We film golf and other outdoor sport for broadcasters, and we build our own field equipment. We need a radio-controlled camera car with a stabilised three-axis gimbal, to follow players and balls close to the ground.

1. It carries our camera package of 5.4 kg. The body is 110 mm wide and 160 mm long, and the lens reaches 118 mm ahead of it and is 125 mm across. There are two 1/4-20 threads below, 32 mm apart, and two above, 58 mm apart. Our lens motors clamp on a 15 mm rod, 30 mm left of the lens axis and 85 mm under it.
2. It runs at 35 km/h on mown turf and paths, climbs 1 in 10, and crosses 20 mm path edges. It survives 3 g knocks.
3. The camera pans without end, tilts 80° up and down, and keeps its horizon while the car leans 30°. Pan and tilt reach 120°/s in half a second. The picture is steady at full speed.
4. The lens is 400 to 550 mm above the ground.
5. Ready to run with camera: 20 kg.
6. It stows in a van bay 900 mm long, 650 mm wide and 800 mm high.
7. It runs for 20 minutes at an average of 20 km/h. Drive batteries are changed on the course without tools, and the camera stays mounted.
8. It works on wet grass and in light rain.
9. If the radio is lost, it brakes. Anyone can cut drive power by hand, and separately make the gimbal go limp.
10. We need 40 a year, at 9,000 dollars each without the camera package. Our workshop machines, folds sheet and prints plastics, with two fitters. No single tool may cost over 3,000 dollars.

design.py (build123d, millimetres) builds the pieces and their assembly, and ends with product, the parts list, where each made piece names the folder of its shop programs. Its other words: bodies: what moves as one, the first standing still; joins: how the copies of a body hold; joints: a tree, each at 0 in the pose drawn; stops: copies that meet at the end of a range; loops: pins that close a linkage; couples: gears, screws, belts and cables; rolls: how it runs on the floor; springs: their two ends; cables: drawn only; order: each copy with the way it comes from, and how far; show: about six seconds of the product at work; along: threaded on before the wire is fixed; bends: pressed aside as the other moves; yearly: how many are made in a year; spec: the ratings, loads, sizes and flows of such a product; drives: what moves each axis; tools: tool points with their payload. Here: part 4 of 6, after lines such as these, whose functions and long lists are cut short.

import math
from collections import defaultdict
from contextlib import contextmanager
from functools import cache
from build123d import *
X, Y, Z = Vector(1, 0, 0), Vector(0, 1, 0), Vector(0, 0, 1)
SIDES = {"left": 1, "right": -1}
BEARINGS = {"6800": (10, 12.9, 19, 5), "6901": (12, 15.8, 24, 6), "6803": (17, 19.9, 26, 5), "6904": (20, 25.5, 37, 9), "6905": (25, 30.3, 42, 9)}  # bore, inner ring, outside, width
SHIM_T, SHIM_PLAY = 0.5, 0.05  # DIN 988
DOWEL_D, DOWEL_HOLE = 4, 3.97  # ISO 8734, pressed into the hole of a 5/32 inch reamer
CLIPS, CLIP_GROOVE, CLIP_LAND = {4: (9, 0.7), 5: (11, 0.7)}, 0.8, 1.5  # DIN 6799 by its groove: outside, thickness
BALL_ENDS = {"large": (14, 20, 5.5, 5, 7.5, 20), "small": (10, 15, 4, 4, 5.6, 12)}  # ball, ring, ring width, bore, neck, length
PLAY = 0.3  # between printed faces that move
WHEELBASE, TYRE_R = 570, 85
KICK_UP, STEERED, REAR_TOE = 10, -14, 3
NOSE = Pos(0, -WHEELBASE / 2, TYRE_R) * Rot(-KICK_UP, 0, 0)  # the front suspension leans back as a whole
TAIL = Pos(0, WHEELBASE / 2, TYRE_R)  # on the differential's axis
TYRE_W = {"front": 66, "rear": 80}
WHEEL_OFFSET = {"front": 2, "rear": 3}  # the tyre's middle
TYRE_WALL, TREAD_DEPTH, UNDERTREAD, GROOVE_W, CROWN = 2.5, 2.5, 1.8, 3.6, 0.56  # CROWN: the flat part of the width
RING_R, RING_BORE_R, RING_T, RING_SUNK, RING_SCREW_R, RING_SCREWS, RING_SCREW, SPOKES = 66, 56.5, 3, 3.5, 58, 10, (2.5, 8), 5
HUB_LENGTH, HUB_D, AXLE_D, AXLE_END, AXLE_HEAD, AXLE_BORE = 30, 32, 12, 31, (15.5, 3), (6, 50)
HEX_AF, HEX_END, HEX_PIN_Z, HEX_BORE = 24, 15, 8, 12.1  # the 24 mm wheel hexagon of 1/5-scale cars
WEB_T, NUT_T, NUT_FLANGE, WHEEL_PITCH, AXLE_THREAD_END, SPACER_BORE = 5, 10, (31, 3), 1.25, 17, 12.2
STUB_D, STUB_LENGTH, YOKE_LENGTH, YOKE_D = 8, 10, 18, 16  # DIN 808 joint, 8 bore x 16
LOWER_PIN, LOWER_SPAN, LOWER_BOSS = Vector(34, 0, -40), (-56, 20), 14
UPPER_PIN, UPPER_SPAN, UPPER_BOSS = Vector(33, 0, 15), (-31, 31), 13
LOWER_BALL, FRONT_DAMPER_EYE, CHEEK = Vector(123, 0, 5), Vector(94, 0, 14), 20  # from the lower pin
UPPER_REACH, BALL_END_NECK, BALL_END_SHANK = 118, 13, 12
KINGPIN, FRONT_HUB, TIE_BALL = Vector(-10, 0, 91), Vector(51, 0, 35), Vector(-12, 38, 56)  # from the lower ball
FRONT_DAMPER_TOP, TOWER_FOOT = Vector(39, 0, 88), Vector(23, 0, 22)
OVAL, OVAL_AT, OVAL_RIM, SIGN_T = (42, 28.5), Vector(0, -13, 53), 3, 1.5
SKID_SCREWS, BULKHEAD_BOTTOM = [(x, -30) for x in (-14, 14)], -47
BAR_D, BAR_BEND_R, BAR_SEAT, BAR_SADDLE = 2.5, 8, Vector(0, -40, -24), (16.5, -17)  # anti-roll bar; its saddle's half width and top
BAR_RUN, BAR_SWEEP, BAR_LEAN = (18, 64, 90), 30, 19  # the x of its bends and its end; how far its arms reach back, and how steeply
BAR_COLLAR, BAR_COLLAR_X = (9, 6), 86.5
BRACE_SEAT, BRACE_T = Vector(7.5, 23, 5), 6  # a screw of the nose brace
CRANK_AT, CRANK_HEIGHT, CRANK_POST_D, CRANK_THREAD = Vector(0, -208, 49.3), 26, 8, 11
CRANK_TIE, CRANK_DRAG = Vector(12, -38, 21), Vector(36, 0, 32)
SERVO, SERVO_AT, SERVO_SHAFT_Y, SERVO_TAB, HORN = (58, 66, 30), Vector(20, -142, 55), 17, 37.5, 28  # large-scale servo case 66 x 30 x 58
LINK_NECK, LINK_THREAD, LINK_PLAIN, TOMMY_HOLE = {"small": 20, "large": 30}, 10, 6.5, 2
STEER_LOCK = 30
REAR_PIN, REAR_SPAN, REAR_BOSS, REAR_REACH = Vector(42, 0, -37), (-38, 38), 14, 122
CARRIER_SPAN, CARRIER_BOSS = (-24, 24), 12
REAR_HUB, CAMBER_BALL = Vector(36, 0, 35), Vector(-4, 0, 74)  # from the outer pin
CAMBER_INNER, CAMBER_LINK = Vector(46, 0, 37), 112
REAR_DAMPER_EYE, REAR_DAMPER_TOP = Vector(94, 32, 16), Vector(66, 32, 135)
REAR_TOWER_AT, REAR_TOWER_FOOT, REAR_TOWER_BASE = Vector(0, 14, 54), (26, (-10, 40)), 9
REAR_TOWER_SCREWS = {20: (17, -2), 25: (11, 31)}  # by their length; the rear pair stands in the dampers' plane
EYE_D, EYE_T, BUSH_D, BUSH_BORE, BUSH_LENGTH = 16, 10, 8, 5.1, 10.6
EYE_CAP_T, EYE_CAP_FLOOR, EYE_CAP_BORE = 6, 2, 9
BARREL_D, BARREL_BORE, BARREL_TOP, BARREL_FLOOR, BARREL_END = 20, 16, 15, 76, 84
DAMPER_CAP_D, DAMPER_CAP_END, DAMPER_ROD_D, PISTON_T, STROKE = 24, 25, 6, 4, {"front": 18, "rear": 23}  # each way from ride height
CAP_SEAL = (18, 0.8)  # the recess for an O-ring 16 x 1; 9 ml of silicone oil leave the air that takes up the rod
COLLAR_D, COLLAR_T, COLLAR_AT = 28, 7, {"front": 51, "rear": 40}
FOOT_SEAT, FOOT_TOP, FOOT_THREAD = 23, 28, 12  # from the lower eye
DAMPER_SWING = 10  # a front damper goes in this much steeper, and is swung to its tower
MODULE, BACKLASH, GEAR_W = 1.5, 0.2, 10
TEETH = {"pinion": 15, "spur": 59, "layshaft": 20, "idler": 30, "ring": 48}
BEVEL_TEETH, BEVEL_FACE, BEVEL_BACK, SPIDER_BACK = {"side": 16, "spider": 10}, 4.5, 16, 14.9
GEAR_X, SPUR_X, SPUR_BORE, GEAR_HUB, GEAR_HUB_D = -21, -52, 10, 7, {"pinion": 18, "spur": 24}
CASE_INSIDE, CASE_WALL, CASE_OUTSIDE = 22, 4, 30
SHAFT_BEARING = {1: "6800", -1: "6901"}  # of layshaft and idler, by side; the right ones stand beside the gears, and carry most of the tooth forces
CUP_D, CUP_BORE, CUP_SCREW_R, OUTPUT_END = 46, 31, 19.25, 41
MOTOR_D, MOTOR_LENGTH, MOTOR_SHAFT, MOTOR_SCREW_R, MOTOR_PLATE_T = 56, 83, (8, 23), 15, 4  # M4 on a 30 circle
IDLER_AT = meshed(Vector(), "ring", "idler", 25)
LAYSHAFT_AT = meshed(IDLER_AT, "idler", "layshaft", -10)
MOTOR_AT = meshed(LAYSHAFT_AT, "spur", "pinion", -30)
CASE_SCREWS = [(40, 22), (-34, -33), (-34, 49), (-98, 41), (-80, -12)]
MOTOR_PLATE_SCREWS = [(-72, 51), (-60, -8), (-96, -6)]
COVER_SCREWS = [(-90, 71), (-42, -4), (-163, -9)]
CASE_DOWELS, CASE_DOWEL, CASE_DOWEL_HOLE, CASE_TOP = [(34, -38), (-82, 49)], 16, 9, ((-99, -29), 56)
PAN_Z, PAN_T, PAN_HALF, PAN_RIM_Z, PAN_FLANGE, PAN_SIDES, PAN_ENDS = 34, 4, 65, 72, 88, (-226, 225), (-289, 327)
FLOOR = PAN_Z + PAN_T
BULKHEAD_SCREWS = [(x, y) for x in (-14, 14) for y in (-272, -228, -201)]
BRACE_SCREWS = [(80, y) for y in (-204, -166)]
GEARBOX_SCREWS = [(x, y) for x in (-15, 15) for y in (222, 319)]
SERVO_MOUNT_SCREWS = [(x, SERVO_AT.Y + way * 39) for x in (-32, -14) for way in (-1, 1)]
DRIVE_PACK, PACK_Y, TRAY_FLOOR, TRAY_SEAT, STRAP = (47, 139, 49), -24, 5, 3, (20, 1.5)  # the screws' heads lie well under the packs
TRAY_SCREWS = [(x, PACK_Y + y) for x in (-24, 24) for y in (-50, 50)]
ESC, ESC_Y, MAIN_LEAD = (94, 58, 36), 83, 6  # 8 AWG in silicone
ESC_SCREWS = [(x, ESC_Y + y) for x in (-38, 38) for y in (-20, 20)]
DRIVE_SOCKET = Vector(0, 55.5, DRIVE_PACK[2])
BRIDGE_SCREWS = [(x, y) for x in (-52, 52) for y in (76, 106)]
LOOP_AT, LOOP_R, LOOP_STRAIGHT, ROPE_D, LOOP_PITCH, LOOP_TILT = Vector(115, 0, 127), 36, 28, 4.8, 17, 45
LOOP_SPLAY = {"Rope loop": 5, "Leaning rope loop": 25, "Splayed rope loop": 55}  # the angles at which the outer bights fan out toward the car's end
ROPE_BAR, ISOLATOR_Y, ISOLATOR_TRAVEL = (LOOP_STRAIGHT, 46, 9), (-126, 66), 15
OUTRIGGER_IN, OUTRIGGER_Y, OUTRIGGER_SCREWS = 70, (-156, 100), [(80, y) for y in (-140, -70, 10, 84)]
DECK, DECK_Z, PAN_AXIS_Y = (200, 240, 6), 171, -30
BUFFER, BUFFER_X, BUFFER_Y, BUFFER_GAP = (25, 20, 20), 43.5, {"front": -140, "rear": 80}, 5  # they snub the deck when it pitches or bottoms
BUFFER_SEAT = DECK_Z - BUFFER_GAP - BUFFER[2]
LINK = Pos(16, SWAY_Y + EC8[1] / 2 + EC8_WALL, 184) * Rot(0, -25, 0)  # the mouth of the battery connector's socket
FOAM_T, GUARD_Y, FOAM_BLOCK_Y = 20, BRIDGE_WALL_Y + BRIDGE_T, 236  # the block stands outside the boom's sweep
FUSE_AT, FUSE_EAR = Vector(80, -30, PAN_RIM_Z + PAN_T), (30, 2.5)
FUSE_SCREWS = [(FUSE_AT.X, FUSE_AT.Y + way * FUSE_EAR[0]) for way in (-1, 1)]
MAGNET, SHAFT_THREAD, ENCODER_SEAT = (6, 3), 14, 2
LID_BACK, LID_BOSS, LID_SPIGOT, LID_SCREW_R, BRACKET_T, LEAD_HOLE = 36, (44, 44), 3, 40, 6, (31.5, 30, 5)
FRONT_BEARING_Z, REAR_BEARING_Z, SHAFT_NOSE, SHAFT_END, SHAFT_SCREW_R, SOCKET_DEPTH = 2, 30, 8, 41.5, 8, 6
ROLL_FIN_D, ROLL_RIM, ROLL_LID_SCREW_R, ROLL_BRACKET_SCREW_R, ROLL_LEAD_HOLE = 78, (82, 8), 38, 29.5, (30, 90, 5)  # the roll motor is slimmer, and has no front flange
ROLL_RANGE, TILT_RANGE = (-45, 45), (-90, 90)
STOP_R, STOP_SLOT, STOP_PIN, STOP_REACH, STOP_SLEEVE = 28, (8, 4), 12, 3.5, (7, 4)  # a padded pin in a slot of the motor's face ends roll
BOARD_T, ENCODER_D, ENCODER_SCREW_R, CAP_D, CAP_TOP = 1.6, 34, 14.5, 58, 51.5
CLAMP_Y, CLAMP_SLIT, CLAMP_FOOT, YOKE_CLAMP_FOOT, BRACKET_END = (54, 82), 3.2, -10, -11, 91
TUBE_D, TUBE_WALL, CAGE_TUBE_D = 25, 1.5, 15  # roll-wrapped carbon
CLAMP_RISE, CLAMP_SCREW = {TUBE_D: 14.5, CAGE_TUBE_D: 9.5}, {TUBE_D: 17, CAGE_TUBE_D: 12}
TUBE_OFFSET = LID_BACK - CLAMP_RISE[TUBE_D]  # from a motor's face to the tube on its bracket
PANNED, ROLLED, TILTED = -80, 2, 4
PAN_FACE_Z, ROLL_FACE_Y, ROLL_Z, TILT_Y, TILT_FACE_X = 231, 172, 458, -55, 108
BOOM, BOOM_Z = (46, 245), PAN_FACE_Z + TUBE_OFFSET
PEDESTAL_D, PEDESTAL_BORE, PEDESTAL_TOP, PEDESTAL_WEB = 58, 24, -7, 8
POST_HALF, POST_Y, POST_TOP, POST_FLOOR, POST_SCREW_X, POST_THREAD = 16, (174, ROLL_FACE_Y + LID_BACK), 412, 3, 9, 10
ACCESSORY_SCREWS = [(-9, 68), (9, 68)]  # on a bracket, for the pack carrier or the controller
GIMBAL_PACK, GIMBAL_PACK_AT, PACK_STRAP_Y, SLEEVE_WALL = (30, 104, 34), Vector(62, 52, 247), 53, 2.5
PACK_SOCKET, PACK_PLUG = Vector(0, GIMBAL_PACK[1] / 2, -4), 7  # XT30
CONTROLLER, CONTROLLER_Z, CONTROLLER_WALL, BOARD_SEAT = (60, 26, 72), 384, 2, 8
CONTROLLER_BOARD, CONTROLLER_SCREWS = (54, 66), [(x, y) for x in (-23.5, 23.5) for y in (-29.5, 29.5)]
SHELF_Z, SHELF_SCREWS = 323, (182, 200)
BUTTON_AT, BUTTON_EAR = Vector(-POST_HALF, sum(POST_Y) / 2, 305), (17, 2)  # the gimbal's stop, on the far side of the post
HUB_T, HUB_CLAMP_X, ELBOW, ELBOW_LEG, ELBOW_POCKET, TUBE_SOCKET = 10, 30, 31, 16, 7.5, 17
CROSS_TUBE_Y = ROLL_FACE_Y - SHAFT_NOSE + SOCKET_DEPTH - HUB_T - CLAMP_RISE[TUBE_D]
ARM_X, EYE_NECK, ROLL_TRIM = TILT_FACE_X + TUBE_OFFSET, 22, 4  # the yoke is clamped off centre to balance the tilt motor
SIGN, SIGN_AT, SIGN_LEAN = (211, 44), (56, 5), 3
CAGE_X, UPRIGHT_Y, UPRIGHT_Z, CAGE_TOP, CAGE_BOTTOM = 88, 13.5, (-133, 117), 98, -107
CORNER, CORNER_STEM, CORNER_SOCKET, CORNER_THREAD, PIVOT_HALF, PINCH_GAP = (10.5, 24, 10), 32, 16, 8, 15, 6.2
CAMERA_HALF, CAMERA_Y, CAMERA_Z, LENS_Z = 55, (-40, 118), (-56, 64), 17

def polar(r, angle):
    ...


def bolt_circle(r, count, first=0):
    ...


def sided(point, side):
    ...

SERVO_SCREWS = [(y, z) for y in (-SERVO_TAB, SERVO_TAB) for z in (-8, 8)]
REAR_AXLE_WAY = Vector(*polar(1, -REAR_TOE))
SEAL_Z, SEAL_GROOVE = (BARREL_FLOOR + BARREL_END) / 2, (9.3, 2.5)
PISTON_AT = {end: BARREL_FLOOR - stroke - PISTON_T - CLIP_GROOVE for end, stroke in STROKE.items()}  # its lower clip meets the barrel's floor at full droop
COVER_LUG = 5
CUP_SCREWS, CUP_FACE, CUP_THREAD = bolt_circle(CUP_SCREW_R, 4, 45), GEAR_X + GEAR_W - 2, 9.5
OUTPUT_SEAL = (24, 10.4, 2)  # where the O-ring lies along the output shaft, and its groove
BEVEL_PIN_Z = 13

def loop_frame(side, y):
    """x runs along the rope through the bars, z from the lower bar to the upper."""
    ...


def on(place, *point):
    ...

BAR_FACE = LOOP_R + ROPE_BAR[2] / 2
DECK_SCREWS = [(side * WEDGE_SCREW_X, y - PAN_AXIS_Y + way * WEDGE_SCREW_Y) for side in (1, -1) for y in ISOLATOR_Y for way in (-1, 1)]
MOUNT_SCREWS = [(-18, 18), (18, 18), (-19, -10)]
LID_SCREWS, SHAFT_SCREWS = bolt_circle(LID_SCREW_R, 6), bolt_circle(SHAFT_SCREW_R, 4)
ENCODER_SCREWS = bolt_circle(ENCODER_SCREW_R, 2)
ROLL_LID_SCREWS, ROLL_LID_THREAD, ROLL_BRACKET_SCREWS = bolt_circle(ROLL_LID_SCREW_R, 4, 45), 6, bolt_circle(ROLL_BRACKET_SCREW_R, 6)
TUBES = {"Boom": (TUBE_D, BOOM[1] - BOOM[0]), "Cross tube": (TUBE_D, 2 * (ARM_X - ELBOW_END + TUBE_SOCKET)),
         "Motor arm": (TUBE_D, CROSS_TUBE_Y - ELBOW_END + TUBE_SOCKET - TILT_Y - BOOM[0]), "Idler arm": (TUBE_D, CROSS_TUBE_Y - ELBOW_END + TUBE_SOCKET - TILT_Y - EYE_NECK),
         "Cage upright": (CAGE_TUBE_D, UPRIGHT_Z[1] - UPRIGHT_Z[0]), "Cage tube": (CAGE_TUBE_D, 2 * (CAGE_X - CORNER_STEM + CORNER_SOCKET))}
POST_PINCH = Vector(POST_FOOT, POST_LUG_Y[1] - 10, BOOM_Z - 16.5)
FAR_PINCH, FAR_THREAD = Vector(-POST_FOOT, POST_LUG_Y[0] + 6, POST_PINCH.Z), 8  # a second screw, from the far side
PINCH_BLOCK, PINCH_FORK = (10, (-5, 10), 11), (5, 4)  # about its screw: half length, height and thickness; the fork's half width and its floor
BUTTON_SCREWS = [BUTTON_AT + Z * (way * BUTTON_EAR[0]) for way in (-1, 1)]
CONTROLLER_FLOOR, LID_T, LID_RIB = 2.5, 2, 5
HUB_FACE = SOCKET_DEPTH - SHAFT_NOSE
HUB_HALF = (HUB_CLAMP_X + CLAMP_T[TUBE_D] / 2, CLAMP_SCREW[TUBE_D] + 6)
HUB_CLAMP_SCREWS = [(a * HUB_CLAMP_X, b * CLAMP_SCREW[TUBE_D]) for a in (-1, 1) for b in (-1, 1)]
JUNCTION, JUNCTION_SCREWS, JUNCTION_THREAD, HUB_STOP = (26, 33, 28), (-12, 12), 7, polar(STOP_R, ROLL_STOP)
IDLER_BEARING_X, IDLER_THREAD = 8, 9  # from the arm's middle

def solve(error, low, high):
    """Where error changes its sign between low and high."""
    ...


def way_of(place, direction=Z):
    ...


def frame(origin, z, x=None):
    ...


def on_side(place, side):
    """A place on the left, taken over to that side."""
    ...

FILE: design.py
def handed(place, side):
    """The same for a piece that has a left and a right form."""
    return on_side(place, side) * Rot(0, 0, 0 if side > 0 else 180)


def raised(pin, angle):
    return Pos(pin) * Rot(0, -angle, 0)


def slope(v):
    return math.degrees(math.atan2(v.Z, v.X))


def elbow(a, reach_a, b, reach_b):
    """The point in the x-z plane at those distances from a and b, left of the line from a to b."""
    span = (b - a).length
    return on(raised(a, slope(b - a) + math.degrees(math.acos((reach_a**2 + span**2 - reach_b**2) / (2 * reach_a * span)))), reach_a, 0, 0)


def front_corner(lift, steer):
    """Lower wishbone, upper wishbone, upright and hub."""
    lower = raised(LOWER_PIN, lift)
    low = on(lower, *LOWER_BALL)
    high = elbow(UPPER_PIN, UPPER_REACH, low, KINGPIN.length)
    upright = NOSE * raised(low, slope(high - low) - slope(KINGPIN)) * Location((0, 0, 0), tuple(KINGPIN), steer)
    return NOSE * lower, NOSE * raised(UPPER_PIN, slope(high - UPPER_PIN)), upright, upright * frame(FRONT_HUB, X, Y)


def rear_corner(lift):
    """Wishbone, hub carrier and hub."""
    arm = raised(REAR_PIN, lift)
    pin = on(arm, REAR_REACH, 0, 0)
    carrier = TAIL * raised(pin, slope(elbow(CAMBER_INNER, CAMBER_LINK, pin, CAMBER_BALL.length) - pin) - slope(CAMBER_BALL))
    return TAIL * arm, carrier, carrier * frame(REAR_HUB, REAR_AXLE_WAY, Y)


def crank(angle):
    return Pos(CRANK_AT) * Rot(0, 0, angle)


def horn(angle):
    return Pos(SERVO_AT + Y * SERVO_SHAFT_Y) * Rot(angle, 0, 0)


def damper_span(end, lift):
    """The upper and the lower eye."""
    if end == "front":
        return on(NOSE, *FRONT_DAMPER_TOP), on(NOSE * raised(LOWER_PIN, lift), *FRONT_DAMPER_EYE)
    return on(TAIL, *REAR_DAMPER_TOP), on(TAIL * raised(REAR_PIN, lift), *REAR_DAMPER_EYE)


def apart(a, b):
    return (a - b).length


def ground_gap(end, hub):
    camber = abs(way_of(hub).Z)
    return on(hub, 0, 0, WHEEL_OFFSET[end]).Z - TYRE_R * math.sqrt(1 - camber**2) - CROWN * TYRE_W[end] / 2 * camber


HORN_BALL = Vector(10 + BALL_ENDS["small"][5] / 2, 0, HORN)
RIDE = {"front": solve(lambda a: ground_gap("front", front_corner(a, 0)[3]), -15, 15),
        "rear": solve(lambda a: ground_gap("rear", rear_corner(a)[2]), -15, 15)}
DAMPER_LENGTH = {end: round(apart(*damper_span(end, lift))) for end, lift in RIDE.items()}
TIE_ROD = round(apart(on(front_corner(RIDE["front"], 0)[2], *TIE_BALL), on(crank(0), *CRANK_TIE)))
DRAG_LINK = round(apart(on(crank(0), *CRANK_DRAG), on(horn(0), *HORN_BALL)))


def wheel_travel(end, lift):
    """The wishbone's angles at full droop and full bump, from where it stands."""
    return [round(solve(lambda a: apart(*damper_span(end, a)) - DAMPER_LENGTH[end] - stroke, -30, 30) - lift, 2) for stroke in (STROKE[end], -STROKE[end])]


def horn_angle(crank_angle):
    return solve(lambda a: apart(on(horn(a), *HORN_BALL), on(crank(crank_angle), *CRANK_DRAG)) - DRAG_LINK, -70, 70)


@cache
def front_pose(side, steered=STEERED):
    """Lift and steer at which that wheel stands on the ground."""
    lift, inner = RIDE["front"], on(crank(-side * steered), *CRANK_TIE)
    for _ in range(4):
        steer = solve(lambda a: apart(on(front_corner(lift, a)[2], *TIE_BALL), inner) - TIE_ROD, -40, 40)
        lift = solve(lambda a: ground_gap("front", front_corner(a, steer)[3]), -15, 15)
    return lift, solve(lambda a: apart(on(front_corner(lift, a)[2], *TIE_BALL), inner) - TIE_ROD, -40, 40)


def mesh_phase(phase, teeth, at, mate_teeth, mate_at):
    """How a mate must be turned to stand in mesh with a gear that is turned by phase."""
    line = math.degrees(math.atan2(mate_at.Z - at.Z, mate_at.Y - at.Y))
    return line + 180 + 180 / mate_teeth - (phase - line) * teeth / mate_teeth


# ================================================================ putting it together
places, bodies, hardware = defaultdict(list), defaultdict(list, chassis=[]), {}
joins, joints, stops, loops, couples, springs, bends, drives, cables = ([] for _ in range(9))
benches = [[]]  # the order of assembly, and the groups that are being built aside


def xyz(v):
    return [round(c, 4) for c in v]


def copy_of(name, body, place):
    places[name].append(place)
    bodies[body].append(f"{name}-{len(places[name])}")
    return bodies[body][-1]


def step(names, way, travel=80):
    """way: where the copies come from; a list of moves; a word for what is fitted in place; or nothing for a first piece."""
    how = {} if way is None else {"in_place": way} if isinstance(way, str) else {"path": [xyz(v) for v in way]} if isinstance(way, list) else {"from": xyz(way.normalized()), "travel": travel}
    benches[-1].append({"put": list(names), **how})


def put(name, body, place, way=None, travel=80):
    step([copy_of(name, body, place)], way, travel)
    return bodies[body][-1]


@contextmanager
def aside(name, way, travel=120):
    benches.append([])
    yield
    group = {"group": name, "steps": benches.pop()}
    benches[-1].append(group)
    step([f"@{name}"], way, travel)


def screws(kind, d, length, body, spots, way=None):
    """Screws that go in side by side. kind: cap, sunk or set, or nylon cap, nylon button and nylon sunk, which form their own thread."""
    if kind.startswith("nylon"):
        head = dict(cap="socket cap", button="socket button", sunk="countersunk")[kind.split()[1]]
        name = f"{head.split()[-1].capitalize()} screw for plastics {d}x{length}"
        thread = {"male": True, "d": d, "pitch": -round(0.45 * d, 2), "from": [0, 0, 0], "to": [0, 0, -length]}
        hardware[name] = {"bought": f"{head} thread-forming screw for plastics {d}x{length}", "material": "stainless steel 304", "finish": "blackened steel" if (d, length) == RING_SCREW else "stainless steel", "threads": [thread]}
    else:
        name = f"{dict(cap='Cap', sunk='Countersunk', set='Set')[kind]} screw M{d}x{length}"
        hardware[name] = {"bought": f"{dict(cap='ISO4762', sunk='ISO10642', set='ISO4026')[kind]} M{d}x{length}", "finish": "stainless steel"}
    names = [copy_of(name, body, spot) for spot in spots]
    step(names, way or way_of(spots[0]), length + 6)
    return names


def pinned(d, length, body, middle, way, through, kind="Spring pin"):
    """A pin that is driven into the copy named: a spring pin, or a dowel where it locates or something runs on it."""
    name = f"{kind} {d}x{length}"
    what, material = ("hardened dowel pin ISO 8734", "bearing steel 100Cr6") if kind == "Dowel" else ("slotted spring pin ISO 8752", "spring steel")
    hardware[name] = {"bought": f"{what} {d}x{length}", "material": material, "finish": "steel"}
    joins.append([put(name, body, frame(middle - way * (length / 2), way), way, length + 4), through, "press"])
    return bodies[body][-1]


def bearing(size, place, turning, fixed, way):
    """Returns its inner and its outer ring."""
    rings = copy_of(f"Bearing {size} inner ring", turning, place), copy_of(f"Bearing {size} outer ring", fixed, place)
    step(rings, way, 45)
    return rings


def clip(groove, body, place):
    hardware[f"E-clip {groove}"] = {"bought": f"DIN6799 {groove}", "finish": "stainless steel"}
    return put(f"E-clip {groove}", body, place, -way_of(place, X), 14)


def joint(name, kind, parent, child, at, axis, **more):
    joints.append({"name": name, "type": kind, "on": parent, "moves": child, "at": xyz(at), "axis": xyz(axis), **more})


def loop(first, second, at, axis=None):
    loops.append({"between": [first, second], "at": xyz(at), **({"type": "ball"} if axis is None else {"axis": xyz(axis)})})


def rod_end(kind, link, anchor, at, shank, bolt):
    """The ring belongs to the link and the ball to what it is bolted to. Returns both."""
    pair = copy_of(f"{kind} ball end", link, frame(at, bolt - shank * bolt.dot(shank), shank)), copy_of(f"{kind} ball", anchor, frame(at, bolt))
    step(pair, -shank, 30)
    return pair


def link(name, kind, body, first, second, way):
    """A turnbuckle between two balls; first and second are (body, point, the bolt's direction)."""
    along, (size, d) = (second[1] - first[1]).normalized(), ("large", 6) if kind == "Camber" else ("small", 4)
    hardware[f"Lock nut M{d}"] = {"bought": f"ISO4035 M{d}", "finish": "stainless steel"}
    with aside(body, way, 40):
        put(name, body, frame(first[1], along))
        for (anchor, at, bolt), shank, nut, end in ((first, along, "Left-hand lock nut", f"Left-hand {kind.lower()}"), (second, -along, "Lock nut", kind)):
            put(f"{nut} M{d}", body, frame(at + shank * LINK_NECK[size], shank), -shank, 20)
            rod_end(end, body, anchor, at, shank, bolt)
    joint(f"{body} ball", "ball", first[0], body, first[1], along)
    loop(body, second[0], second[1])


def hinge_pin_in(name, body, place, span):
    """place has its y along the hinge."""
    axis, start = way_of(place, Y), on(place, 0, span[0] - 0.2, 0)
    seat, length = frame(start, axis, way_of(place, Z if name == "Carrier pin" else -Z)), span[1] - span[0] + 0.4
    put(name, body, seat, -axis if start.Y < 0 else axis, length + 8)
    for z in (-0.05 - CLIPS[5][1], length + 0.05):
        clip(5, body, seat * Pos(0, 0, z))


def fit_damper(end, label, side, lift, arm):
    top, eye = (sided(p, side) for p in damper_span(end, lift))
    axis = way_of(NOSE, Y) if end == "front" else Y
    case, rod_body = f"{label} damper", f"{label} damper rod"
    upper = frame(top, eye - top, axis.cross(eye - top))
    drawn = apart(top, eye) - DAMPER_LENGTH[end]
    lower, down = upper * Pos(0, 0, drawn), way_of(upper)
    foot, collar_at = lower * Pos(0, 0, DAMPER_LENGTH[end]) * Rot(0, 180, 0), COLLAR_AT[end] + drawn
    swung = way_of(Location((0, 0, 0), tuple(axis), side * DAMPER_SWING), -down)
    with aside(case, swung if end == "front" else Y, 170 if end == "front" else 40):
        barrel = put("Damper barrel", case, upper)
        put("Damper seal", case, upper * Pos(0, 0, SEAL_Z), down, 10)
        with aside(rod_body, -down, 160):
            stem = put(f"{end.capitalize()} damper rod", rod_body, lower)
            put("Damper piston", rod_body, lower * Pos(0, 0, PISTON_AT[end]), -down, 10)
            clips = [clip(4, rod_body, lower * Pos(0, 0, z)) for z in (PISTON_AT[end] - 0.75, PISTON_AT[end] + PISTON_T + 0.05)]
        put("Spring collar", case, lower * Pos(0, 0, COLLAR_AT[end]), -down, 60)  # from the cap's end, where the thread begins
        put("Cap seal", case, upper * Pos(0, 0, BARREL_TOP - CAP_SEAL[1] / 2), -down, 10)
        put("Damper cap", case, upper, -down, 20)
        buffer = put(f"{end.capitalize()} bump stop", rod_body, lower * Pos(0, 0, BARREL_END + STROKE[end]), down, 70)
        spring = put(f"{end.capitalize()} spring", case, lower * Pos(0, 0, COLLAR_AT[end] + COLLAR_T), down, 130)
        joins.append([put("Damper foot", rod_body, foot, down, 25), stem, "glue"])  # high-strength thread-locker
        for body, at in (("chassis", top), (arm, eye)):
            put("Damper bush", body, frame(at, axis), axis, 14)
    if front := end == "front":
        benches[-1][-1]["turn"] = {"at": xyz(eye), "axis": xyz(axis), "angle": side * DAMPER_SWING}
        screws("nylon cap", 5, 40, arm, [frame(eye + axis * CHEEK, axis)])
    for body, at, out in [("chassis", top, -axis)] if front else [("chassis", top, axis), (arm, eye, axis)]:
        seat = frame(at + out * (BUSH_LENGTH / 2), out)
        put("Damper eye cap", body, seat, out, 12)
        screws("nylon cap", 5, 30, body, [seat * Pos(0, 0, EYE_CAP_FLOOR)])
    joint(f"{case} eye", "hinge", "chassis", case, top, axis)
    joint(f"{case} stroke", "slide", case, rod_body, eye, down)
    loop(rod_body, arm, eye, axis)
    springs.append({"copy": spring, "from": [case, xyz(on(upper, 0, 0, collar_at + COLLAR_T))], "to": [rod_body, xyz(on(foot, 0, 0, FOOT_SEAT))]})
    stops.extend({"joint": f"{label} suspension", "at": at, "between": [piece, barrel]} for at, piece in zip(wheel_travel(end, lift), (clips[1], buffer)))


def fit_hub(end, body, knuckle, housing, hub):
    out, width = way_of(hub), BEARINGS["6901"][3]
    inner = bearing("6901", hub * Pos(0, 0, -HUB_LENGTH), body, knuckle, [-out * 7, way_of(hub, X) * -40] if end == "front" else -out)
    put("Bearing spacer", body, hub * Pos(0, 0, width - HUB_LENGTH), out, 40)
    outer = bearing("6901", hub * Pos(0, 0, -width), body, knuckle, out)
    joins.extend([rings[1], housing, "press"] for rings in (inner, outer))
    shaft = put(f"{end.capitalize()} axle", body, hub, -out, 90)
    put("Hex hub", body, hub, out, 40)
    pinned(4, 22, body, on(hub, 0, 0, HEX_PIN_Z), way_of(hub, Y), shaft)
    return shaft


def fit_wheel(end, body, hub):
    middle, out, w = hub * Pos(0, 0, WHEEL_OFFSET[end]), way_of(hub), TYRE_W[end] / 2 - RING_SUNK
    with aside(body, out):
        put(f"{end.capitalize()} wheel", body, middle)
        put(f"{end.capitalize()} tyre foam", body, middle, out)
        tyre_copy = put(f"{end.capitalize()} tyre", body, middle, "opened")
        for flip in (0, 180):
            ring = middle * Rot(flip, 0, 0) * Pos(0, 0, w)
            put("Bead ring", body, ring, way_of(ring), 20)
            screws("nylon cap", *RING_SCREW, body, [ring * Pos(x, y, RING_T - 1) for x, y in bolt_circle(RING_SCREW_R, RING_SCREWS)])
    put("Wheel nut", body, hub * Pos(0, 0, HEX_END + WEB_T), out, 40)
    return tyre_copy


def gear_frame(at, phase=0):
    return TAIL * frame(at, X, Y) * Rot(0, 0, phase)


def fit_output(name, place):
    """One side of the differential, from inside its case."""
    body, out = f"{name} output", way_of(place)
    put("Output seal", "differential", place * Pos(0, 0, OUTPUT_SEAL[0]), out, 12)
    with aside(body, -out, 70):
        shaft = put("Output shaft", body, place)
        bevel = put("Side bevel", body, place, -out, 20)
        put("Output shim", "differential", place * Pos(0, 0, BEVEL_BACK + SHIM_PLAY), out, 30)
        pinned(3, 14, body, on(place, 0, 0, BEVEL_PIN_Z), way_of(place, Y), shaft)
    return shaft, bevel


def fit_gearbox():
    case = gear_frame(Vector())
    idler_phase = mesh_phase(0, TEETH["ring"], Vector(), TEETH["idler"], IDLER_AT)
    lay_phase = mesh_phase(idler_phase, TEETH["idler"], IDLER_AT, TEETH["layshaft"], LAYSHAFT_AT)
    motor_phase, tooth = mesh_phase(lay_phase, TEETH["spur"], LAYSHAFT_AT, TEETH["pinion"], MOTOR_AT), 360 / TEETH["pinion"]
    lay, motor = gear_frame(LAYSHAFT_AT, lay_phase), gear_frame(MOTOR_AT, motor_phase + tooth * round((180 - motor_phase) / tooth))  # the set screw faces forward
    shafts = {"differential": Vector(), "idler": IDLER_AT, "layshaft": LAYSHAFT_AT}
    halves, outputs, bevels = {}, {}, {}
    with aside("gearbox", Z):
        halves["right"] = put("Right gearbox half", "chassis", TAIL)
        for y, z in CASE_DOWELS:
            pinned(DOWEL_D, CASE_DOWEL, "chassis", on(TAIL, 0, y, z), X, halves["right"], "Dowel")
        with aside("gear set", X):
            with aside("differential", None):
                cup = put("Differential cup", "differential", case)
                outputs["left"], bevels["left"] = fit_output("left", case)
                spiders = [put("Spider bevel", f"spider {k + 1}", case * frame((0, 0, 0), X * way, Z) * Rot(0, 0, 18), -X, 40) for k, way in enumerate((1, -1))]
                step([copy_of("Spider shim", "differential", case * frame(X * (way * (SPIDER_BACK + SHIM_PLAY)), X * way)) for way in (1, -1)], -X, 40)
                pinned(DOWEL_D, 45, "differential", case.position, Y, cup, "Dowel")
                with aside("ring gear", -X, 40):
                    ring = put("Ring gear", "differential", case)
                    outputs["right"], bevels["right"] = fit_output("right", case * Rot(180, 0, 0))
                screws("sunk", 3, 16, "differential", [case * frame((x, y, GEAR_X), -Z) for x, y in CUP_SCREWS])
            idler = put("Idler gear", "idler", gear_frame(IDLER_AT, idler_phase), IDLER_AT, 30)
            layshaft = put("Layshaft", "layshaft", lay, LAYSHAFT_AT - IDLER_AT, 30)
            for body, journals in (("differential", (cup, ring)), ("idler", (idler, idler)), ("layshaft", (layshaft, layshaft))):  # pressed on by their inner rings; the halves then slide over the outer ones
                for side, journal in zip(SIDES.values(), journals):
                    size = "6803" if body == "differential" else SHAFT_BEARING[side]
                    joins.append([bearing(size, TAIL * frame(shafts[body] + X * (side * CASE_INSIDE), X * side), body, "chassis", X * side)[0], journal, "press"])
        halves["left"] = put("Left gearbox half", "chassis", TAIL, X, 40)
        screws("nylon cap", 4, 25, "chassis", [TAIL * frame((14, y, z), X) for y, z in CASE_SCREWS])
        outside = -CASE_OUTSIDE - MOTOR_PLATE_T
        put("Motor plate", "chassis", TAIL * frame(X * outside, X, Y), -X, 40)
        screws("nylon cap", 4, 16, "chassis", [TAIL * frame((outside, y, z), -X) for y, z in MOTOR_PLATE_SCREWS])
        face = Pos(0, 0, -CASE_OUTSIDE)
        drive_motor = copy_of("Drive motor", "chassis", gear_frame(MOTOR_AT) * face), copy_of("Drive motor shaft", "motor rotor", motor * face)
        step(drive_motor, X, 120)
        screws("cap", 4, 10, "chassis", [TAIL * frame(MOTOR_AT + Vector(outside, y, z), -X) for y, z in bolt_circle(MOTOR_SCREW_R, 4, 45)])
        pinion = put("Pinion", "motor rotor", motor * Pos(0, 0, SPUR_X), -X, 30)
        hub_z = SPUR_X + GEAR_W + GEAR_HUB / 2
        screws("set", 4, 5, "motor rotor", [motor * frame((MOTOR_SHAFT[0] / 2 - 0.5 + 5, 0, hub_z), X)])
        spur = put("Spur gear", "layshaft", lay * Pos(0, 0, SPUR_X), -X, 30)
        pinned(3, 24, "layshaft", on(lay, 0, 0, hub_z), way_of(lay, Y), layshaft)
        put("Gear cover", "chassis", TAIL, -X, 40)
        screws("cap", 3, 8, "chassis", [TAIL * frame((outside - COVER_LUG, y, z), -X) for y, z in COVER_SCREWS])
    at_ride_height = {f"{name} rear suspension": 0 for name in SIDES}
    joint("drive", "hinge", "chassis", "differential", case.position, X, after=at_ride_height)
    for body, at in (("idler", IDLER_AT), ("layshaft", LAYSHAFT_AT), ("motor rotor", MOTOR_AT)):
        joint(body, "hinge", "chassis", body, on(TAIL, *at), X)
    for name in SIDES:
        joint(f"{name} output", "hinge", "differential", f"{name} output", case.position, X, after=at_ride_height)
    for k, way in enumerate((1, -1)):
        joint(f"spider {k + 1}", "hinge", "differential", f"spider {k + 1}", case.position, Y * way)
    bevel_ratio = BEVEL_TEETH["side"] / BEVEL_TEETH["spider"]
    couples.extend({"follows": follows, "drive": drive, "ratio": ratio, "between": pair} for follows, drive, ratio, pair in (
        ("idler", "drive", -TEETH["ring"] / TEETH["idler"], [idler, ring]),
        ("layshaft", "idler", -TEETH["idler"] / TEETH["layshaft"], [layshaft, idler]),
        ("motor rotor", "layshaft", -TEETH["spur"] / TEETH["pinion"], [pinion, spur]),
        ("spider 1", "left output", -bevel_ratio, [spiders[0], bevels["left"]]),
        ("spider 2", "left output", -bevel_ratio, [spiders[1], bevels["left"]]),
        ("right output", "spider 1", 1 / bevel_ratio, [bevels["right"], spiders[0]])))
    drives.append({"joint": "drive", "by": list(drive_motor), "rated": 10, "peak": 10, "speed": 7500})  # 800 rpm/V is 0.012 N m/A; 100 A through 9.44 : 1, less a tenth for the gears; the controller limits the phase current to that, and the speed to 40 km/h
    return halves, outputs


def fit_rear_corner(name, side, output):
    label, lift = f"{name} rear", RIDE["rear"]
    arm, carrier, hub = rear_corner(lift)
    wheel_body, knuckle, wishbone = f"{label} wheel", f"{label} carrier", f"{label} wishbone"
    hub, out = on_side(hub, side), X * side
    inner, outer = on(TAIL, side * (OUTPUT_END - STUB_LENGTH + YOKE_LENGTH), 0, 0), on(hub, 0, 0, -HUB_LENGTH - AXLE_HEAD[1] - YOKE_LENGTH)
    along, axle_way = (outer - inner).normalized(), way_of(hub)
    across = along.cross(Y).normalized()
    last = axle_way.cross(across).normalized()
    hub = frame(hub.position, axle_way, last)
    chain = [f"{name} output", f"{name} inner cross", f"{name} half shaft", f"{name} half shaft spline", f"{name} outer cross", wheel_body]
    step([copy_of(piece, body, place) for body, (piece, place) in zip(chain, (
        ("Half shaft yoke", frame(inner, out, Y)), ("Half shaft cross", frame(inner, Y.cross(across), Y)), ("Half shaft sleeve", frame(inner, -along, across)),
        ("Half shaft spline", frame(outer, along, across)), ("Half shaft cross", frame(outer, across.cross(last), across)), ("Half shaft yoke", frame(outer, -axle_way, last))))], out, 40)
    pinned(3, 16, chain[0], on(TAIL, side * (OUTPUT_END - STUB_LENGTH / 2), 0, 0), Z, output)
    with aside(knuckle, axle_way, 40):
        housing = put(f"{name.capitalize()} hub carrier", knuckle, handed(carrier, side))
        shaft = fit_hub("rear", wheel_body, knuckle, housing, hub)
    pinned(3, 16, wheel_body, on(hub, 0, 0, -HUB_LENGTH - AXLE_HEAD[1] - STUB_LENGTH / 2), across.cross(axle_way).cross(axle_way) * (-1 if across.Z > 0 else 1), shaft)
    put(f"{name.capitalize()} rear wishbone", wishbone, handed(arm, side), -Z, 40)
    pivot, outer_pin = sided(arm.position, side), sided(carrier.position, side)
    hinge_pin_in("Long hinge pin", wishbone, Pos(pivot), REAR_SPAN)
    hinge_pin_in("Carrier pin", wishbone, Pos(outer_pin), CARRIER_SPAN)
    balls = [(body, sided(at, side), Y) for body, at in (("chassis", on(TAIL, *CAMBER_INNER)), (knuckle, on(carrier, *CAMBER_BALL)))]
    link("Camber link", "Camber", f"{label} camber link", *balls, Y)
    for body, at, bolt in balls:
        screws("nylon cap", 5, 30, body, [frame(at + bolt * (BALL_ENDS["large"][5] / 2), bolt)])
    fit_damper("rear", label, side, lift, wishbone)
    joint(f"{label} suspension", "hinge", "chassis", wishbone, pivot, Y * -side, range=wheel_travel("rear", lift))
    joint(knuckle, "hinge", wishbone, knuckle, outer_pin, Y)
    joint(wheel_body, "hinge", knuckle, wheel_body, hub.position, axle_way * side)
    for parent, child, kind, at, axis in zip(chain, chain[1:], ("hinge", "hinge", "slide", "hinge"), (inner, inner, inner, outer), (Y, across, along, across)):
        joint(child, kind, parent, child, at, axis)
    for way in (1, -1):  # the outer cross's two trunnions
        loop(chain[4], wheel_body, outer + last * (6 * way), last)
    return wheel_body, hub


def fit_front_corner(name, side):
    label, (lift, steer) = f"{name} front", front_pose(side)
    lower, upper, upright, hub = front_corner(lift, steer)
    wheel_body, knuckle, wishbone, top_arm = f"{label} wheel", f"{label} upright", f"{label} wishbone", f"{label} upper wishbone"
    low, high, tie, reach = (sided(p, side) for p in (upright.position, on(upright, *KINGPIN), on(upright, *TIE_BALL), way_of(upper, X)))
    back, out, up, kingpin = way_of(NOSE, Y), X * side, sided(way_of(upright), side), (high - low).normalized()
    hub = on_side(hub, side)
    put(f"{name.capitalize()} lower wishbone", wishbone, handed(lower, side), out, 40)
    hinge_pin_in("Long hinge pin", wishbone, NOSE * Pos(sided(LOWER_PIN, side)), LOWER_SPAN)
    with aside(knuckle, out, 40):
        housing = put(f"{name.capitalize()} upright", knuckle, handed(upright, side))
        pair = copy_of("Wishbone ball end", knuckle, on_side(upright * frame((0, 0, 0), Y, Z), side)), copy_of("Wishbone ball", wishbone, frame(low, back))
        step(pair, -up, 30)
        fit_hub("front", wheel_body, knuckle, housing, hub)
    screws("nylon cap", 5, 40, wishbone, [frame(low + back * CHEEK, back)])
    link("Tie rod", "Link", f"{name} tie rod", ("bellcrank", on(crank(-STEERED), *sided(CRANK_TIE, side)), Z), (knuckle, tie, up), Z)
    for body, at, bolt in (("bellcrank", on(crank(-STEERED), *sided(CRANK_TIE, side)), Z), (knuckle, tie, up)):
        screws("nylon cap", 4, 20, body, [frame(at + bolt * (BALL_ENDS["small"][5] / 2), bolt)])
    with aside(top_arm, reach, 40):
        put("Upper wishbone", top_arm, on_side(upper, side))
        rod_end("Wishbone", top_arm, knuckle, high, -reach, kingpin)
    hinge_pin_in("Upper hinge pin", top_arm, NOSE * Pos(sided(UPPER_PIN, side)), UPPER_SPAN)
    screws("nylon button", 5, 35, knuckle, [frame(high + kingpin * (BALL_ENDS["large"][5] / 2), kingpin)])
    joint(f"{label} suspension", "hinge", "chassis", wishbone, sided(lower.position, side), back * -side, range=wheel_travel("front", lift))
    joint(f"{label} kingpin", "ball", wishbone, knuckle, low, kingpin)
    joint(top_arm, "hinge", "chassis", top_arm, sided(upper.position, side), back)
    loop(top_arm, knuckle, high)
    joint(wheel_body, "hinge", knuckle, wheel_body, hub.position, way_of(hub) * side)
    return wheel_body, hub


def from_below(points, z=PAN_Z):
    return [frame((x, y, z), -Z) for x, y in points]


def from_above(points, z, place=Pos()):
    return [place * Pos(x, y, z) for x, y in points]


def fit_steering():
    servo_place, turned_to = Pos(SERVO_AT), horn_angle(-STEERED)
    with aside("bellcrank", Z, 60):
        put("Bellcrank post", "chassis", Pos(0, CRANK_AT.Y, FLOOR))
        put("Bellcrank", "bellcrank", crank(-STEERED), -Z, 50)
    screws("sunk", 4, 12, "chassis", from_below([(0, CRANK_AT.Y)]))
    with aside("servo", Z):
        mount = put("Servo mount", "chassis", servo_place)
        servo = copy_of("Steering servo", "chassis", servo_place), copy_of("Servo saver horn", "servo horn", horn(turned_to))
        step(servo, X)
        screws("nylon cap", 4, 12, "chassis", [servo_place * frame((-11, y, z), X) for y, z in SERVO_SCREWS])
        balls = [("servo horn", on(horn(turned_to), *HORN_BALL), X), ("bellcrank", on(crank(-STEERED), *CRANK_DRAG), Z)]
        link("Drag link", "Link", "drag link", *balls, X)
        screws("cap", 4, 20, "servo horn", [frame(balls[0][1] + X * (BALL_ENDS["small"][5] / 2), X)])
    screws("nylon cap", 4, 20, "bellcrank", [frame(balls[1][1] + Z * (BALL_ENDS["small"][5] / 2), Z)])
    screws("nylon sunk", 4, 16, "chassis", from_below(SERVO_MOUNT_SCREWS))
    joins.append([put("Car receiver", "chassis", servo_place * Pos(-35, 0, SERVO[2] / 2 + PLAY + 3) * Rot(0, 0, 90), Z), mount, "glue"])  # foam tape
    joint("steering", "hinge", "chassis", "servo horn", horn(0).position, X, range=[round(horn_angle(a) - turned_to, 1) for a in (STEER_LOCK, -STEER_LOCK)])
    joint("bellcrank", "hinge", "chassis", "bellcrank", CRANK_AT, Z)
    drives.append({"joint": "steering", "by": list(servo), "rated": 3.4, "peak": 5.4, "speed": 300})


TRAY = Pos(0, PACK_Y, FLOOR)

def fit_car():
    """Returns each wheel's joint with its tyre."""
    put("Chassis pan", "chassis", Pos())
    halves, outputs = fit_gearbox()
    screws("nylon sunk", 4, 12, "chassis", from_below(GEARBOX_SCREWS))  # by these four the rear axle lifts out whole, for work on motor and gears
    put("Front bulkhead", "chassis", NOSE, Z)
    screws("nylon sunk", 4, 12, "chassis", from_below(BULKHEAD_SCREWS))
    put("Rear tower", "chassis", TAIL, Z)
    for length, (x, y) in REAR_TOWER_SCREWS.items():
        screws("nylon cap", 5, length, "chassis", from_above([(x, y), (-x, y)], REAR_TOWER_AT.Z + REAR_TOWER_BASE, TAIL))
    fit_steering()
    bar = NOSE * Pos(BAR_SEAT) * Rot(BAR_LEAN, 0, 0)
    tips = [[f"{name} front wishbone", xyz(on(bar, side * BAR_RUN[2], BAR_SWEEP, 0))] for name, side in SIDES.items()]
    springs.append({"copy": put("Anti-roll bar", "chassis", bar, way_of(NOSE, -Y), 50), "from": tips[0], "to": tips[1]})
    hubs = [("front", *fit_front_corner(name, side)) for name, side in SIDES.items()]
    for side in SIDES.values():  # they keep the bar from wandering out of the eyes
        collar = bar * frame((side * BAR_COLLAR_X, BAR_SWEEP, 0), X * side, Z)
        put("Bar collar", "chassis", collar, X * side, 8)
        screws("set", 3, 4, "chassis", [collar * frame(X * (BAR_D / 2 + 4), X)])
    carriers = {"front": put("Nose brace", "chassis", Pos(), way_of(NOSE))}
    screws("nylon cap", 4, 16, "chassis", [NOSE * Pos(sided(BRACE_SEAT, side) + Z * BRACE_T) for side in SIDES.values()])
    screws("cap", 4, 10, "chassis", from_above([(side * x, y) for x, y in BRACE_SCREWS for side in SIDES.values()], PAN_RIM_Z + BRACE_T))
    tower = put("Front tower", "chassis", NOSE, way_of(NOSE))
    screws("nylon cap", 4, 16, "chassis", [NOSE * Pos(sided(TOWER_FOOT, side) + Z * 6) for side in (1, -1)])
    joins.append([put("Nose plate", "chassis", NOSE * frame(OVAL_AT, -Y, X), way_of(NOSE, -Y)), tower, "glue"])
    for name, side in SIDES.items():
        fit_damper("front", f"{name} front", side, front_pose(side)[0], f"{name} front wishbone")
    hubs += [("rear", *fit_rear_corner(name, side, outputs[name])) for name, side in SIDES.items()]
    put("Skid", "chassis", NOSE, way_of(NOSE, -Y))
    screws("nylon sunk", 4, 12, "chassis", [NOSE * frame((x, y, BULKHEAD_BOTTOM - 4), -Z) for x, y in SKID_SCREWS])
    put("Speed controller", "chassis", Pos(0, ESC_Y, FLOOR), Z)
    screws("sunk", 3, 8, "chassis", from_below(ESC_SCREWS))
    put("Battery tray", "chassis", TRAY, Z)
    screws("sunk", 3, 6, "chassis", from_above(TRAY_SCREWS, FLOOR + TRAY_SEAT))
    for name, side in SIDES.items():
        put(f"{name.capitalize()} outrigger", "chassis", Pos(), Z)
        screws("cap", 4, 8, "chassis", from_above([(side * x, y) for x, y in OUTRIGGER_SCREWS], PAN_RIM_Z + PAN_T))
    put("Main fuse", "chassis", Pos(FUSE_AT), Z)
    screws("cap", 3, 6, "chassis", from_above(FUSE_SCREWS, FUSE_AT.Z + FUSE_EAR[1]))
    carriers["rear"] = put("Link bridge", "chassis", Pos(), Z)
    screws("nylon sunk", 4, 16, "chassis", from_below(BRIDGE_SCREWS))
    link_socket, tie = put("Link socket", "chassis", LINK, -Y, 30), put("Link tie", "chassis", LINK, "tied")
    joins.extend([tie, held, "tie"] for held in (link_socket, carriers["rear"]))
    plugged("Battery link", LINK, link_socket, "chassis")
    for end, y in BUFFER_Y.items():
        for side in SIDES.values():
            bends.append([stuck("Deck buffer", "chassis", Pos(side * BUFFER_X, y, BUFFER_SEAT), Z, carriers[end]), "Deck-1"])
    stuck("Foam guard", "chassis", frame((0, GUARD_Y + FOAM_T, 0), -Y, X), Z, carriers["rear"])
    stuck("Foam block", "chassis", frame((0, FOAM_BLOCK_Y + FOAM_T, 0), -Y, X), Z, halves["left"])
    return [[body, fit_wheel(end, body, hub)] for end, body, hub in hubs]


def fit_isolators():
    for side in SIDES.values():
        for y in ISOLATOR_Y:
            place, name = loop_frame(side, y), f"isolator {len(places['Deck wedge']) + 1}"
            bolts = lambda z, way: [place * frame((0, k * LOOP_PITCH / 2, z), Z * way) for k in (-1, 1)]
            with aside(name, Z):
                bars = [copy_of("Rope bar", body, place * Pos(0, 0, z)) for body, z in (("chassis", -LOOP_R), ("deck", LOOP_R))]
                fan = place * Rot(0 if side * (y - PAN_AXIS_Y) > 0 else 180, 0, 0)
                ropes = [copy_of(rope, "chassis", fan * Pos(0, k * LOOP_PITCH, 0)) for k, rope in enumerate(LOOP_SPLAY, -1)]
                step(bars + ropes, None)
                for k, rope in zip((-1, 0, 1), ropes):
                    low, high = (on(fan, 0, k * LOOP_PITCH, 0) + way_of(place) * z for z in (-LOOP_R, LOOP_R))
                    if rope == "Rope loop-1":
                        joint("isolator", "slide", "chassis", "deck", high, Z, range=[-ISOLATOR_TRAVEL, ISOLATOR_TRAVEL], flexes=rope)
                        joins.extend([rope, bar, "crimp"] for bar in bars)
                    else:
                        springs.append({"copy": rope, "from": ["chassis", xyz(low)], "to": ["deck", xyz(high)]})
                put("Deck wedge", "deck", Pos(0, y, 0) * Rot(0, 0, 0 if side > 0 else 180), way_of(place), 30)
                screws("cap", 4, 12, "deck", bolts(BAR_FACE + 6, 1))
            screws("cap", 4, 12, "chassis", bolts(-BAR_FACE - PAN_T, -1))
    deck = Pos(0, PAN_AXIS_Y, DECK_Z)
    with aside("deck", Z):
        put("Deck", "deck", deck)
        put("Gimbal mount", "deck", deck * Pos(0, 0, DECK[2]), Z)
        screws("cap", 5, 16, "deck", [deck * spot for spot in from_below(MOUNT_SCREWS, 0)])
    screws("nylon sunk", 4, 16, "deck", from_above(DECK_SCREWS, DECK[2], deck))


def fit_drive_packs():
    """To be changed they are unplugged and unstrapped, lifted, and drawn out to the right between the isolators; deck and gimbal stay on."""
    seats = [TRAY * Pos(side * DRIVE_PACK[0] / 2, 0, TRAY_FLOOR) for side in SIDES.values()]
    packs = [put("Drive pack", "chassis", seat, [Z * 56, Y * -6, X * -240]) for seat in seats]
    band = put("Drive pack strap", "chassis", TRAY, "tied")
    for pack, seat in zip(packs, seats):
        joins.append([band, pack, "tie"])
        plugged("Drive plug", seat * Pos(DRIVE_SOCKET), pack, "chassis")


PAN = Pos(0, PAN_AXIS_Y, 0) * Rot(0, 0, PANNED)
ROLL = PAN * Pos(0, 0, ROLL_Z) * Rot(0, -ROLLED, 0)
YOKE = ROLL * Pos(ROLL_TRIM, 0, 0)
TILT = YOKE * Pos(0, TILT_Y, 0) * Rot(-TILTED, 0, 0)
MOTORS = {"pan": PAN * Pos(0, 0, PAN_FACE_Z), "roll": PAN * frame((0, ROLL_FACE_Y, ROLL_Z), Y, X), "tilt": YOKE * frame((-TILT_FACE_X, TILT_Y, 0), -X, Z)}
CASE = PAN * frame((0, POST_Y[1] + BRACKET_T, CONTROLLER_Z), Y, X)
LENS = TILT * frame((0, 0, LENS_Z), -Y, X)
BALANCE_PLUG, CHARGING_PLUG = PAN * frame((52, 123, 275), (-0.3, 0.6, 0.8), Y), PAN * frame((36, 126, 286), (0, 1, 0.45), X)
FAR_BALANCE_PLUG = PAN * frame((-68, 127, 227), (0, 1, -0.6), Z)  # the other pack's, which hangs under the boom


def lead_at(axis):
    return polar(*(ROLL_LEAD_HOLE if axis == "roll" else LEAD_HOLE)[:2])


def fit_motor(axis, case, output, shaft_place):
    """One gimbal motor with its bracket; its housing belongs to case and its shaft to output."""
    place, roll = MOTORS[axis], axis == "roll"
    back, kind = way_of(place), "Roll" if roll else "Motor"
    housing = put(f"{kind} housing", case, place)
    put("Wave washer", case, place, back, 40)
    stator = put("Stator", case, place, back, 40)
    with aside(f"{axis} rotor", back, 60):
        shaft = put("Motor shaft", output, shaft_place)
        rotor = put("Rotor", output, place, back, 40)
        magnet = put("Encoder magnet", output, place * Pos(0, 0, SHAFT_END - MAGNET[1]), back, 10)
        front = bearing("6905", place * Pos(0, 0, FRONT_BEARING_Z), output, case, -back)  # its outer ring floats on the wave washer
        rear = bearing("6904", place * Pos(0, 0, REAR_BEARING_Z), output, case, back)
    lid = put(f"{kind} lid", case, place, back, 30)
    joins.extend([[rear[1], lid, "glue"], [front[0], shaft, "press"], [rear[0], shaft, "press"], [stator, housing, "glue"], [rotor, shaft, "glue"], [magnet, shaft, "glue"]])
    if roll:
        screws("cap", 2.5, 8, case, from_above(ROLL_LID_SCREWS, LID_BACK, place))
    put(f"{kind} bracket", case, place, back, 30)
    screws("cap", 3, 12 if roll else 14, case, from_above(ROLL_BRACKET_SCREWS if roll else LID_SCREWS, LID_BACK + BRACKET_T, place))
    joins.append([put("Cable bush", case, place * Pos(*lead_at(axis)), back, 20), lid, "press"])
    put("Encoder board", case, place * Pos(0, 0, LID_BOSS[1]), back, 20)
    put("Roll cover" if roll else "Encoder cap", case, place, back, 30)
    screws("cap", 2.5, 8, case, from_above(ENCODER_SCREWS, LID_BOSS[1] + BOARD_T + ENCODER_SEAT, place))
    return [stator, rotor], housing


def fit_stop(body, face, into):
    """A dowel with a rubber sleeve; face lies where it crosses the motor's face. Returns the sleeve."""
    pin = pinned(DOWEL_D, STOP_PIN, body, on(face, 0, 0, STOP_REACH - STOP_PIN / 2), way_of(face), into, "Dowel")
    joins.append([put("Stop sleeve", body, face * Pos(0, 0, STOP_REACH - STOP_SLEEVE[1]), way_of(face), 10), pin, "press"])
    return bodies[body][-1]


def gimbal_axis(name, parent, child, at, axis, travel, drawn, motor, stop=None):
    """The controller keeps the axis within its travel, and a degree short of any stop."""
    ends = [end - drawn for end in travel]
    joint(name, "hinge", parent, child, at, axis, range=ends)
    stops.extend({"joint": name, "at": end, "between": stop} for end in ends if stop)
    drives.append({"joint": name, "by": motor, "rated": 1, "peak": 2.7, "speed": 150})


def tube_clamps(body, motor):
    """Two clamps under a motor's bracket, and where their screws lie."""
    clamps = [copy_of("Tube clamp", body, motor * frame((0, y, TUBE_OFFSET), -Y, X)) for y in CLAMP_Y]
    return clamps, from_above([(way * CLAMP_SCREW[TUBE_D], y) for way in (-1, 1) for y in CLAMP_Y], LID_BACK + BRACKET_T, motor)


def stuck(name, body, place, way, to, travel=40):
    """Bonded with epoxy."""
    joins.append([put(name, body, place, way, travel), to, "glue"])
    return bodies[body][-1]


def taped(name, body, place, way, to, travel=40):
    return stuck(name, body, place, way, to, travel)  # not glued but held by self-adhesive mushroom tape, and peeled off to change


def plugged(name, place, into, body="cage"):
    joins.append([put(name, body, place, way_of(place), 14), into, "press"])  # not pressed but held by the plug's own latch, bayonet or sprung contacts, and pulled by hand


def fit_pan_link():
    up, back, near = Z, way_of(PAN, Y), way_of(PAN, X)
    motor, _ = fit_motor("pan", "boom", "deck", MOTORS["pan"])
    pedestal = put("Pedestal", "deck", MOTORS["pan"], -up, 30)
    screws("cap", 4, 20, "deck", [MOTORS["pan"] * spot for spot in from_below(SHAFT_SCREWS, -SHAFT_NOSE - PEDESTAL_WEB)])
    clamps, spots = tube_clamps("boom", MOTORS["pan"])
    step(clamps, -up, 60)
    screws("cap", 4, 30, "boom", spots)
    boom = put("Boom", "boom", PAN * frame((0, BOOM[0], BOOM_Z), Y), back, 60)
    carrier = put("Pack carrier", "boom", PAN, up, 60)
    screws("cap", 3, 8, "boom", from_above(ACCESSORY_SCREWS, LID_BACK + BRACKET_T + 3, MOTORS["pan"]))
    for side in SIDES.values():
        pack = put("Gimbal pack", "boom", PAN * Pos(sided(GIMBAL_PACK_AT, side)), back, 90)
        middle = PAN * Pos(side * GIMBAL_PACK_AT.X, PACK_STRAP_Y, GIMBAL_PACK_AT.Z) * Rot(0, 0, 0 if side > 0 else 180)
        band = put("Gimbal pack strap", "boom", middle, "tied")
        buckle = put("Strap buckle", "boom", middle * Pos(GIMBAL_PACK[0] / 2, 0, 0), near * side, 12)
        joins.extend([band, held, "tie"] for held in (pack, carrier, buckle))
        joins.append([put("Pack plug", "boom", PAN * Pos(sided(GIMBAL_PACK_AT, side) + PACK_SOCKET), back, 12), pack, "press"])  # its sprung contacts hold it, and a hand pulls it
    step([copy_of("Balance plug", "boom", BALANCE_PLUG), copy_of("Balance plug", "boom", FAR_BALANCE_PLUG), copy_of("Charging plug", "boom", CHARGING_PLUG)], up, 20)
    post = put("Post", "boom", PAN, back, 80)
    put("Pinch block", "boom", PAN * frame(POST_PINCH, X, Y), near, 20)
    screws("cap", 5, 40, "boom", [PAN * frame(POST_PINCH + X * PINCH_FORK[1], X)])
    screws("cap", 5, 30, "boom", [PAN * frame(FAR_PINCH, -X)])
    joins.extend([boom, holder, "clamp"] for holder in (*clamps, post))
    joins.append([put("Boom plug", "boom", PAN * frame((0, BOOM[1], BOOM_Z), Y), back, 15), boom, "press"])
    shelf = put("Receiver shelf", "boom", PAN, near, 20)
    screws("cap", 3, 6, "boom", [PAN * frame((POST_HALF + 2, y, SHELF_Z), X) for y in SHELF_SCREWS])
    taped("Satellite receiver", "boom", PAN * frame((POST_HALF + 2, sum(POST_Y) / 2, SHELF_Z - 14), X, Z), near, shelf)
    put("Stop button", "boom", PAN * frame(BUTTON_AT, -X, Z), -near, 20)
    screws("cap", 3, 6, "boom", [PAN * frame(screw - X * BUTTON_EAR[1], -X) for screw in BUTTON_SCREWS])
    joint("pan", "hinge", "deck", "boom", MOTORS["pan"].position, up)
    drives.append({"joint": "pan", "by": motor, "rated": 1, "peak": 2.7, "speed": 150})
    return pedestal


def fit_controller():
    back, depth = way_of(CASE), CONTROLLER[1]
    case = put("Controller case", "boom", CASE, back, 30)
    screws("cap", 3, 8, "boom", from_above(ACCESSORY_SCREWS, LID_BACK + BRACKET_T + CONTROLLER_FLOOR, MOTORS["roll"]))
    put("Controller board", "boom", CASE * Pos(0, 0, BOARD_SEAT), back, 30)
    put("Controller lid", "boom", CASE, back, 30)
    screws("nylon cap", 2.5, 25, "boom", from_above(CONTROLLER_SCREWS, depth + LID_T, CASE))
    receiver = taped("Gimbal receiver", "boom", PAN * frame((CONTROLLER[0] / 2, 208, 393), X, -Z), way_of(PAN, X), case)
    taped("Motion receiver", "boom", PAN * frame((CONTROLLER[0] / 2 + 15, 202, 435), X, -Z), way_of(PAN, X), receiver)


def fit_yoke():
    hub_place, back, near = ROLL * frame((0, ROLL_FACE_Y, 0), Y, X), way_of(ROLL, Y), way_of(ROLL, X)
    with aside("roll motor", back, 40):
        motor, housing = fit_motor("roll", "boom", "yoke", hub_place)
    screws("sunk", 4, 14, "boom", from_above([(way * POST_SCREW_X, y) for way in (-1, 1) for y in CLAMP_Y], LID_BACK + BRACKET_T, MOTORS["roll"]))
    fit_controller()
    with aside("roll hub", -back, 30):
        sleeve = fit_stop("yoke", hub_place * Pos(*HUB_STOP), put("Roll hub", "yoke", hub_place))
        put("Junction box", "yoke", hub_place, -way_of(ROLL), 30)
        screws("cap", 3, 8, "yoke", [hub_place * frame((x, HUB_HALF[1] + 3, HUB_FACE - HUB_T / 2), Y) for x in JUNCTION_SCREWS])
    screws("sunk", 4, 16, "yoke", [hub_place * spot for spot in from_below(SHAFT_SCREWS, HUB_FACE - HUB_T)])
    with aside("cross tube", -back, 40):
        cross = put("Cross tube", "yoke", YOKE * frame((-TUBES["Cross tube"][1] / 2, CROSS_TUBE_Y, 0), X))
        clamps = [put("Yoke clamp", "yoke", ROLL * frame((side * HUB_CLAMP_X, CROSS_TUBE_Y, 0), X, -Z), near * side, 120) for side in SIDES.values()]
    screws("cap", 4, 35, "yoke", [hub_place * spot for spot in from_below(HUB_CLAMP_SCREWS, HUB_FACE - HUB_T - CLAMP_RISE[TUBE_D] + YOKE_CLAMP_FOOT)])
    joins.extend([cross, clamp, "clamp"] for clamp in clamps)
    arms = {}
    for name, side, start in (("Idler arm", 1, EYE_NECK), ("Motor arm", -1, BOOM[0])):
        elbow_copy = stuck("Yoke elbow", "yoke", YOKE * Pos(side * ARM_X, CROSS_TUBE_Y, 0) * Rot(0, 0, 0 if side > 0 else 90), near * side, cross)
        arms[name] = stuck(name, "yoke", YOKE * frame((side * ARM_X, TILT_Y + start, 0), Y), -back, elbow_copy), elbow_copy
    joins.append([put("Antenna holder", "yoke", YOKE, -back, 160), arms["Idler arm"][0], "glue"])
    eye_place = YOKE * Pos(ARM_X, TILT_Y, 0)
    eye = stuck("Idler eye", "yoke", eye_place, -back, arms["Idler arm"][0])
    joins.append([bearing("6800", eye_place * frame(X * IDLER_BEARING_X, X), "cage", "yoke", near)[1], eye, "glue"])
    sign = taped("Side sign", "yoke", YOKE * frame((ARM_X + ELBOW / 2, *SIGN_AT), X, Y) * Rot(0, 0, SIGN_LEAN), near, eye)
    joins.append([sign, arms["Idler arm"][1], "glue"])  # mushroom tape at this end too
    gimbal_axis("camera roll", "boom", "yoke", hub_place.position, back, ROLL_RANGE, -ROLLED, motor, [sleeve, housing])
    return arms["Motor arm"][0]


def cage_side(side, z):
    return TILT * Pos(side * CAGE_X, 0, z) * Rot(0, 0, 0 if side > 0 else 180)


def fit_cage_bar(z, clamp_x):
    """A cross tube with its clamps and both corners. Returns the corners."""
    near, flip = way_of(TILT, X), 1 if z < 0 else -1
    tube = put("Cage tube", "cage", TILT * frame((-TUBES["Cage tube"][1] / 2, 0, z), X))
    for x in clamp_x:
        joins.append([tube, put("Cage clamp", "cage", TILT * frame((x, 0, z), X, Y * flip), near * (1 if x >= 0 else -1), 100), "clamp"])
    return [stuck("Corner clamp", "cage", cage_side(side, z), near * side, tube) for side in SIDES.values()]


def pinch_corners(corners, z, uprights):
    for corner, side in zip(corners, SIDES.values()):
        screws("cap", 4, 20, "cage", [cage_side(side, z) * frame(X * CORNER[0], X)])
        joins.extend([tube, corner, "clamp"] for tube in uprights[side])
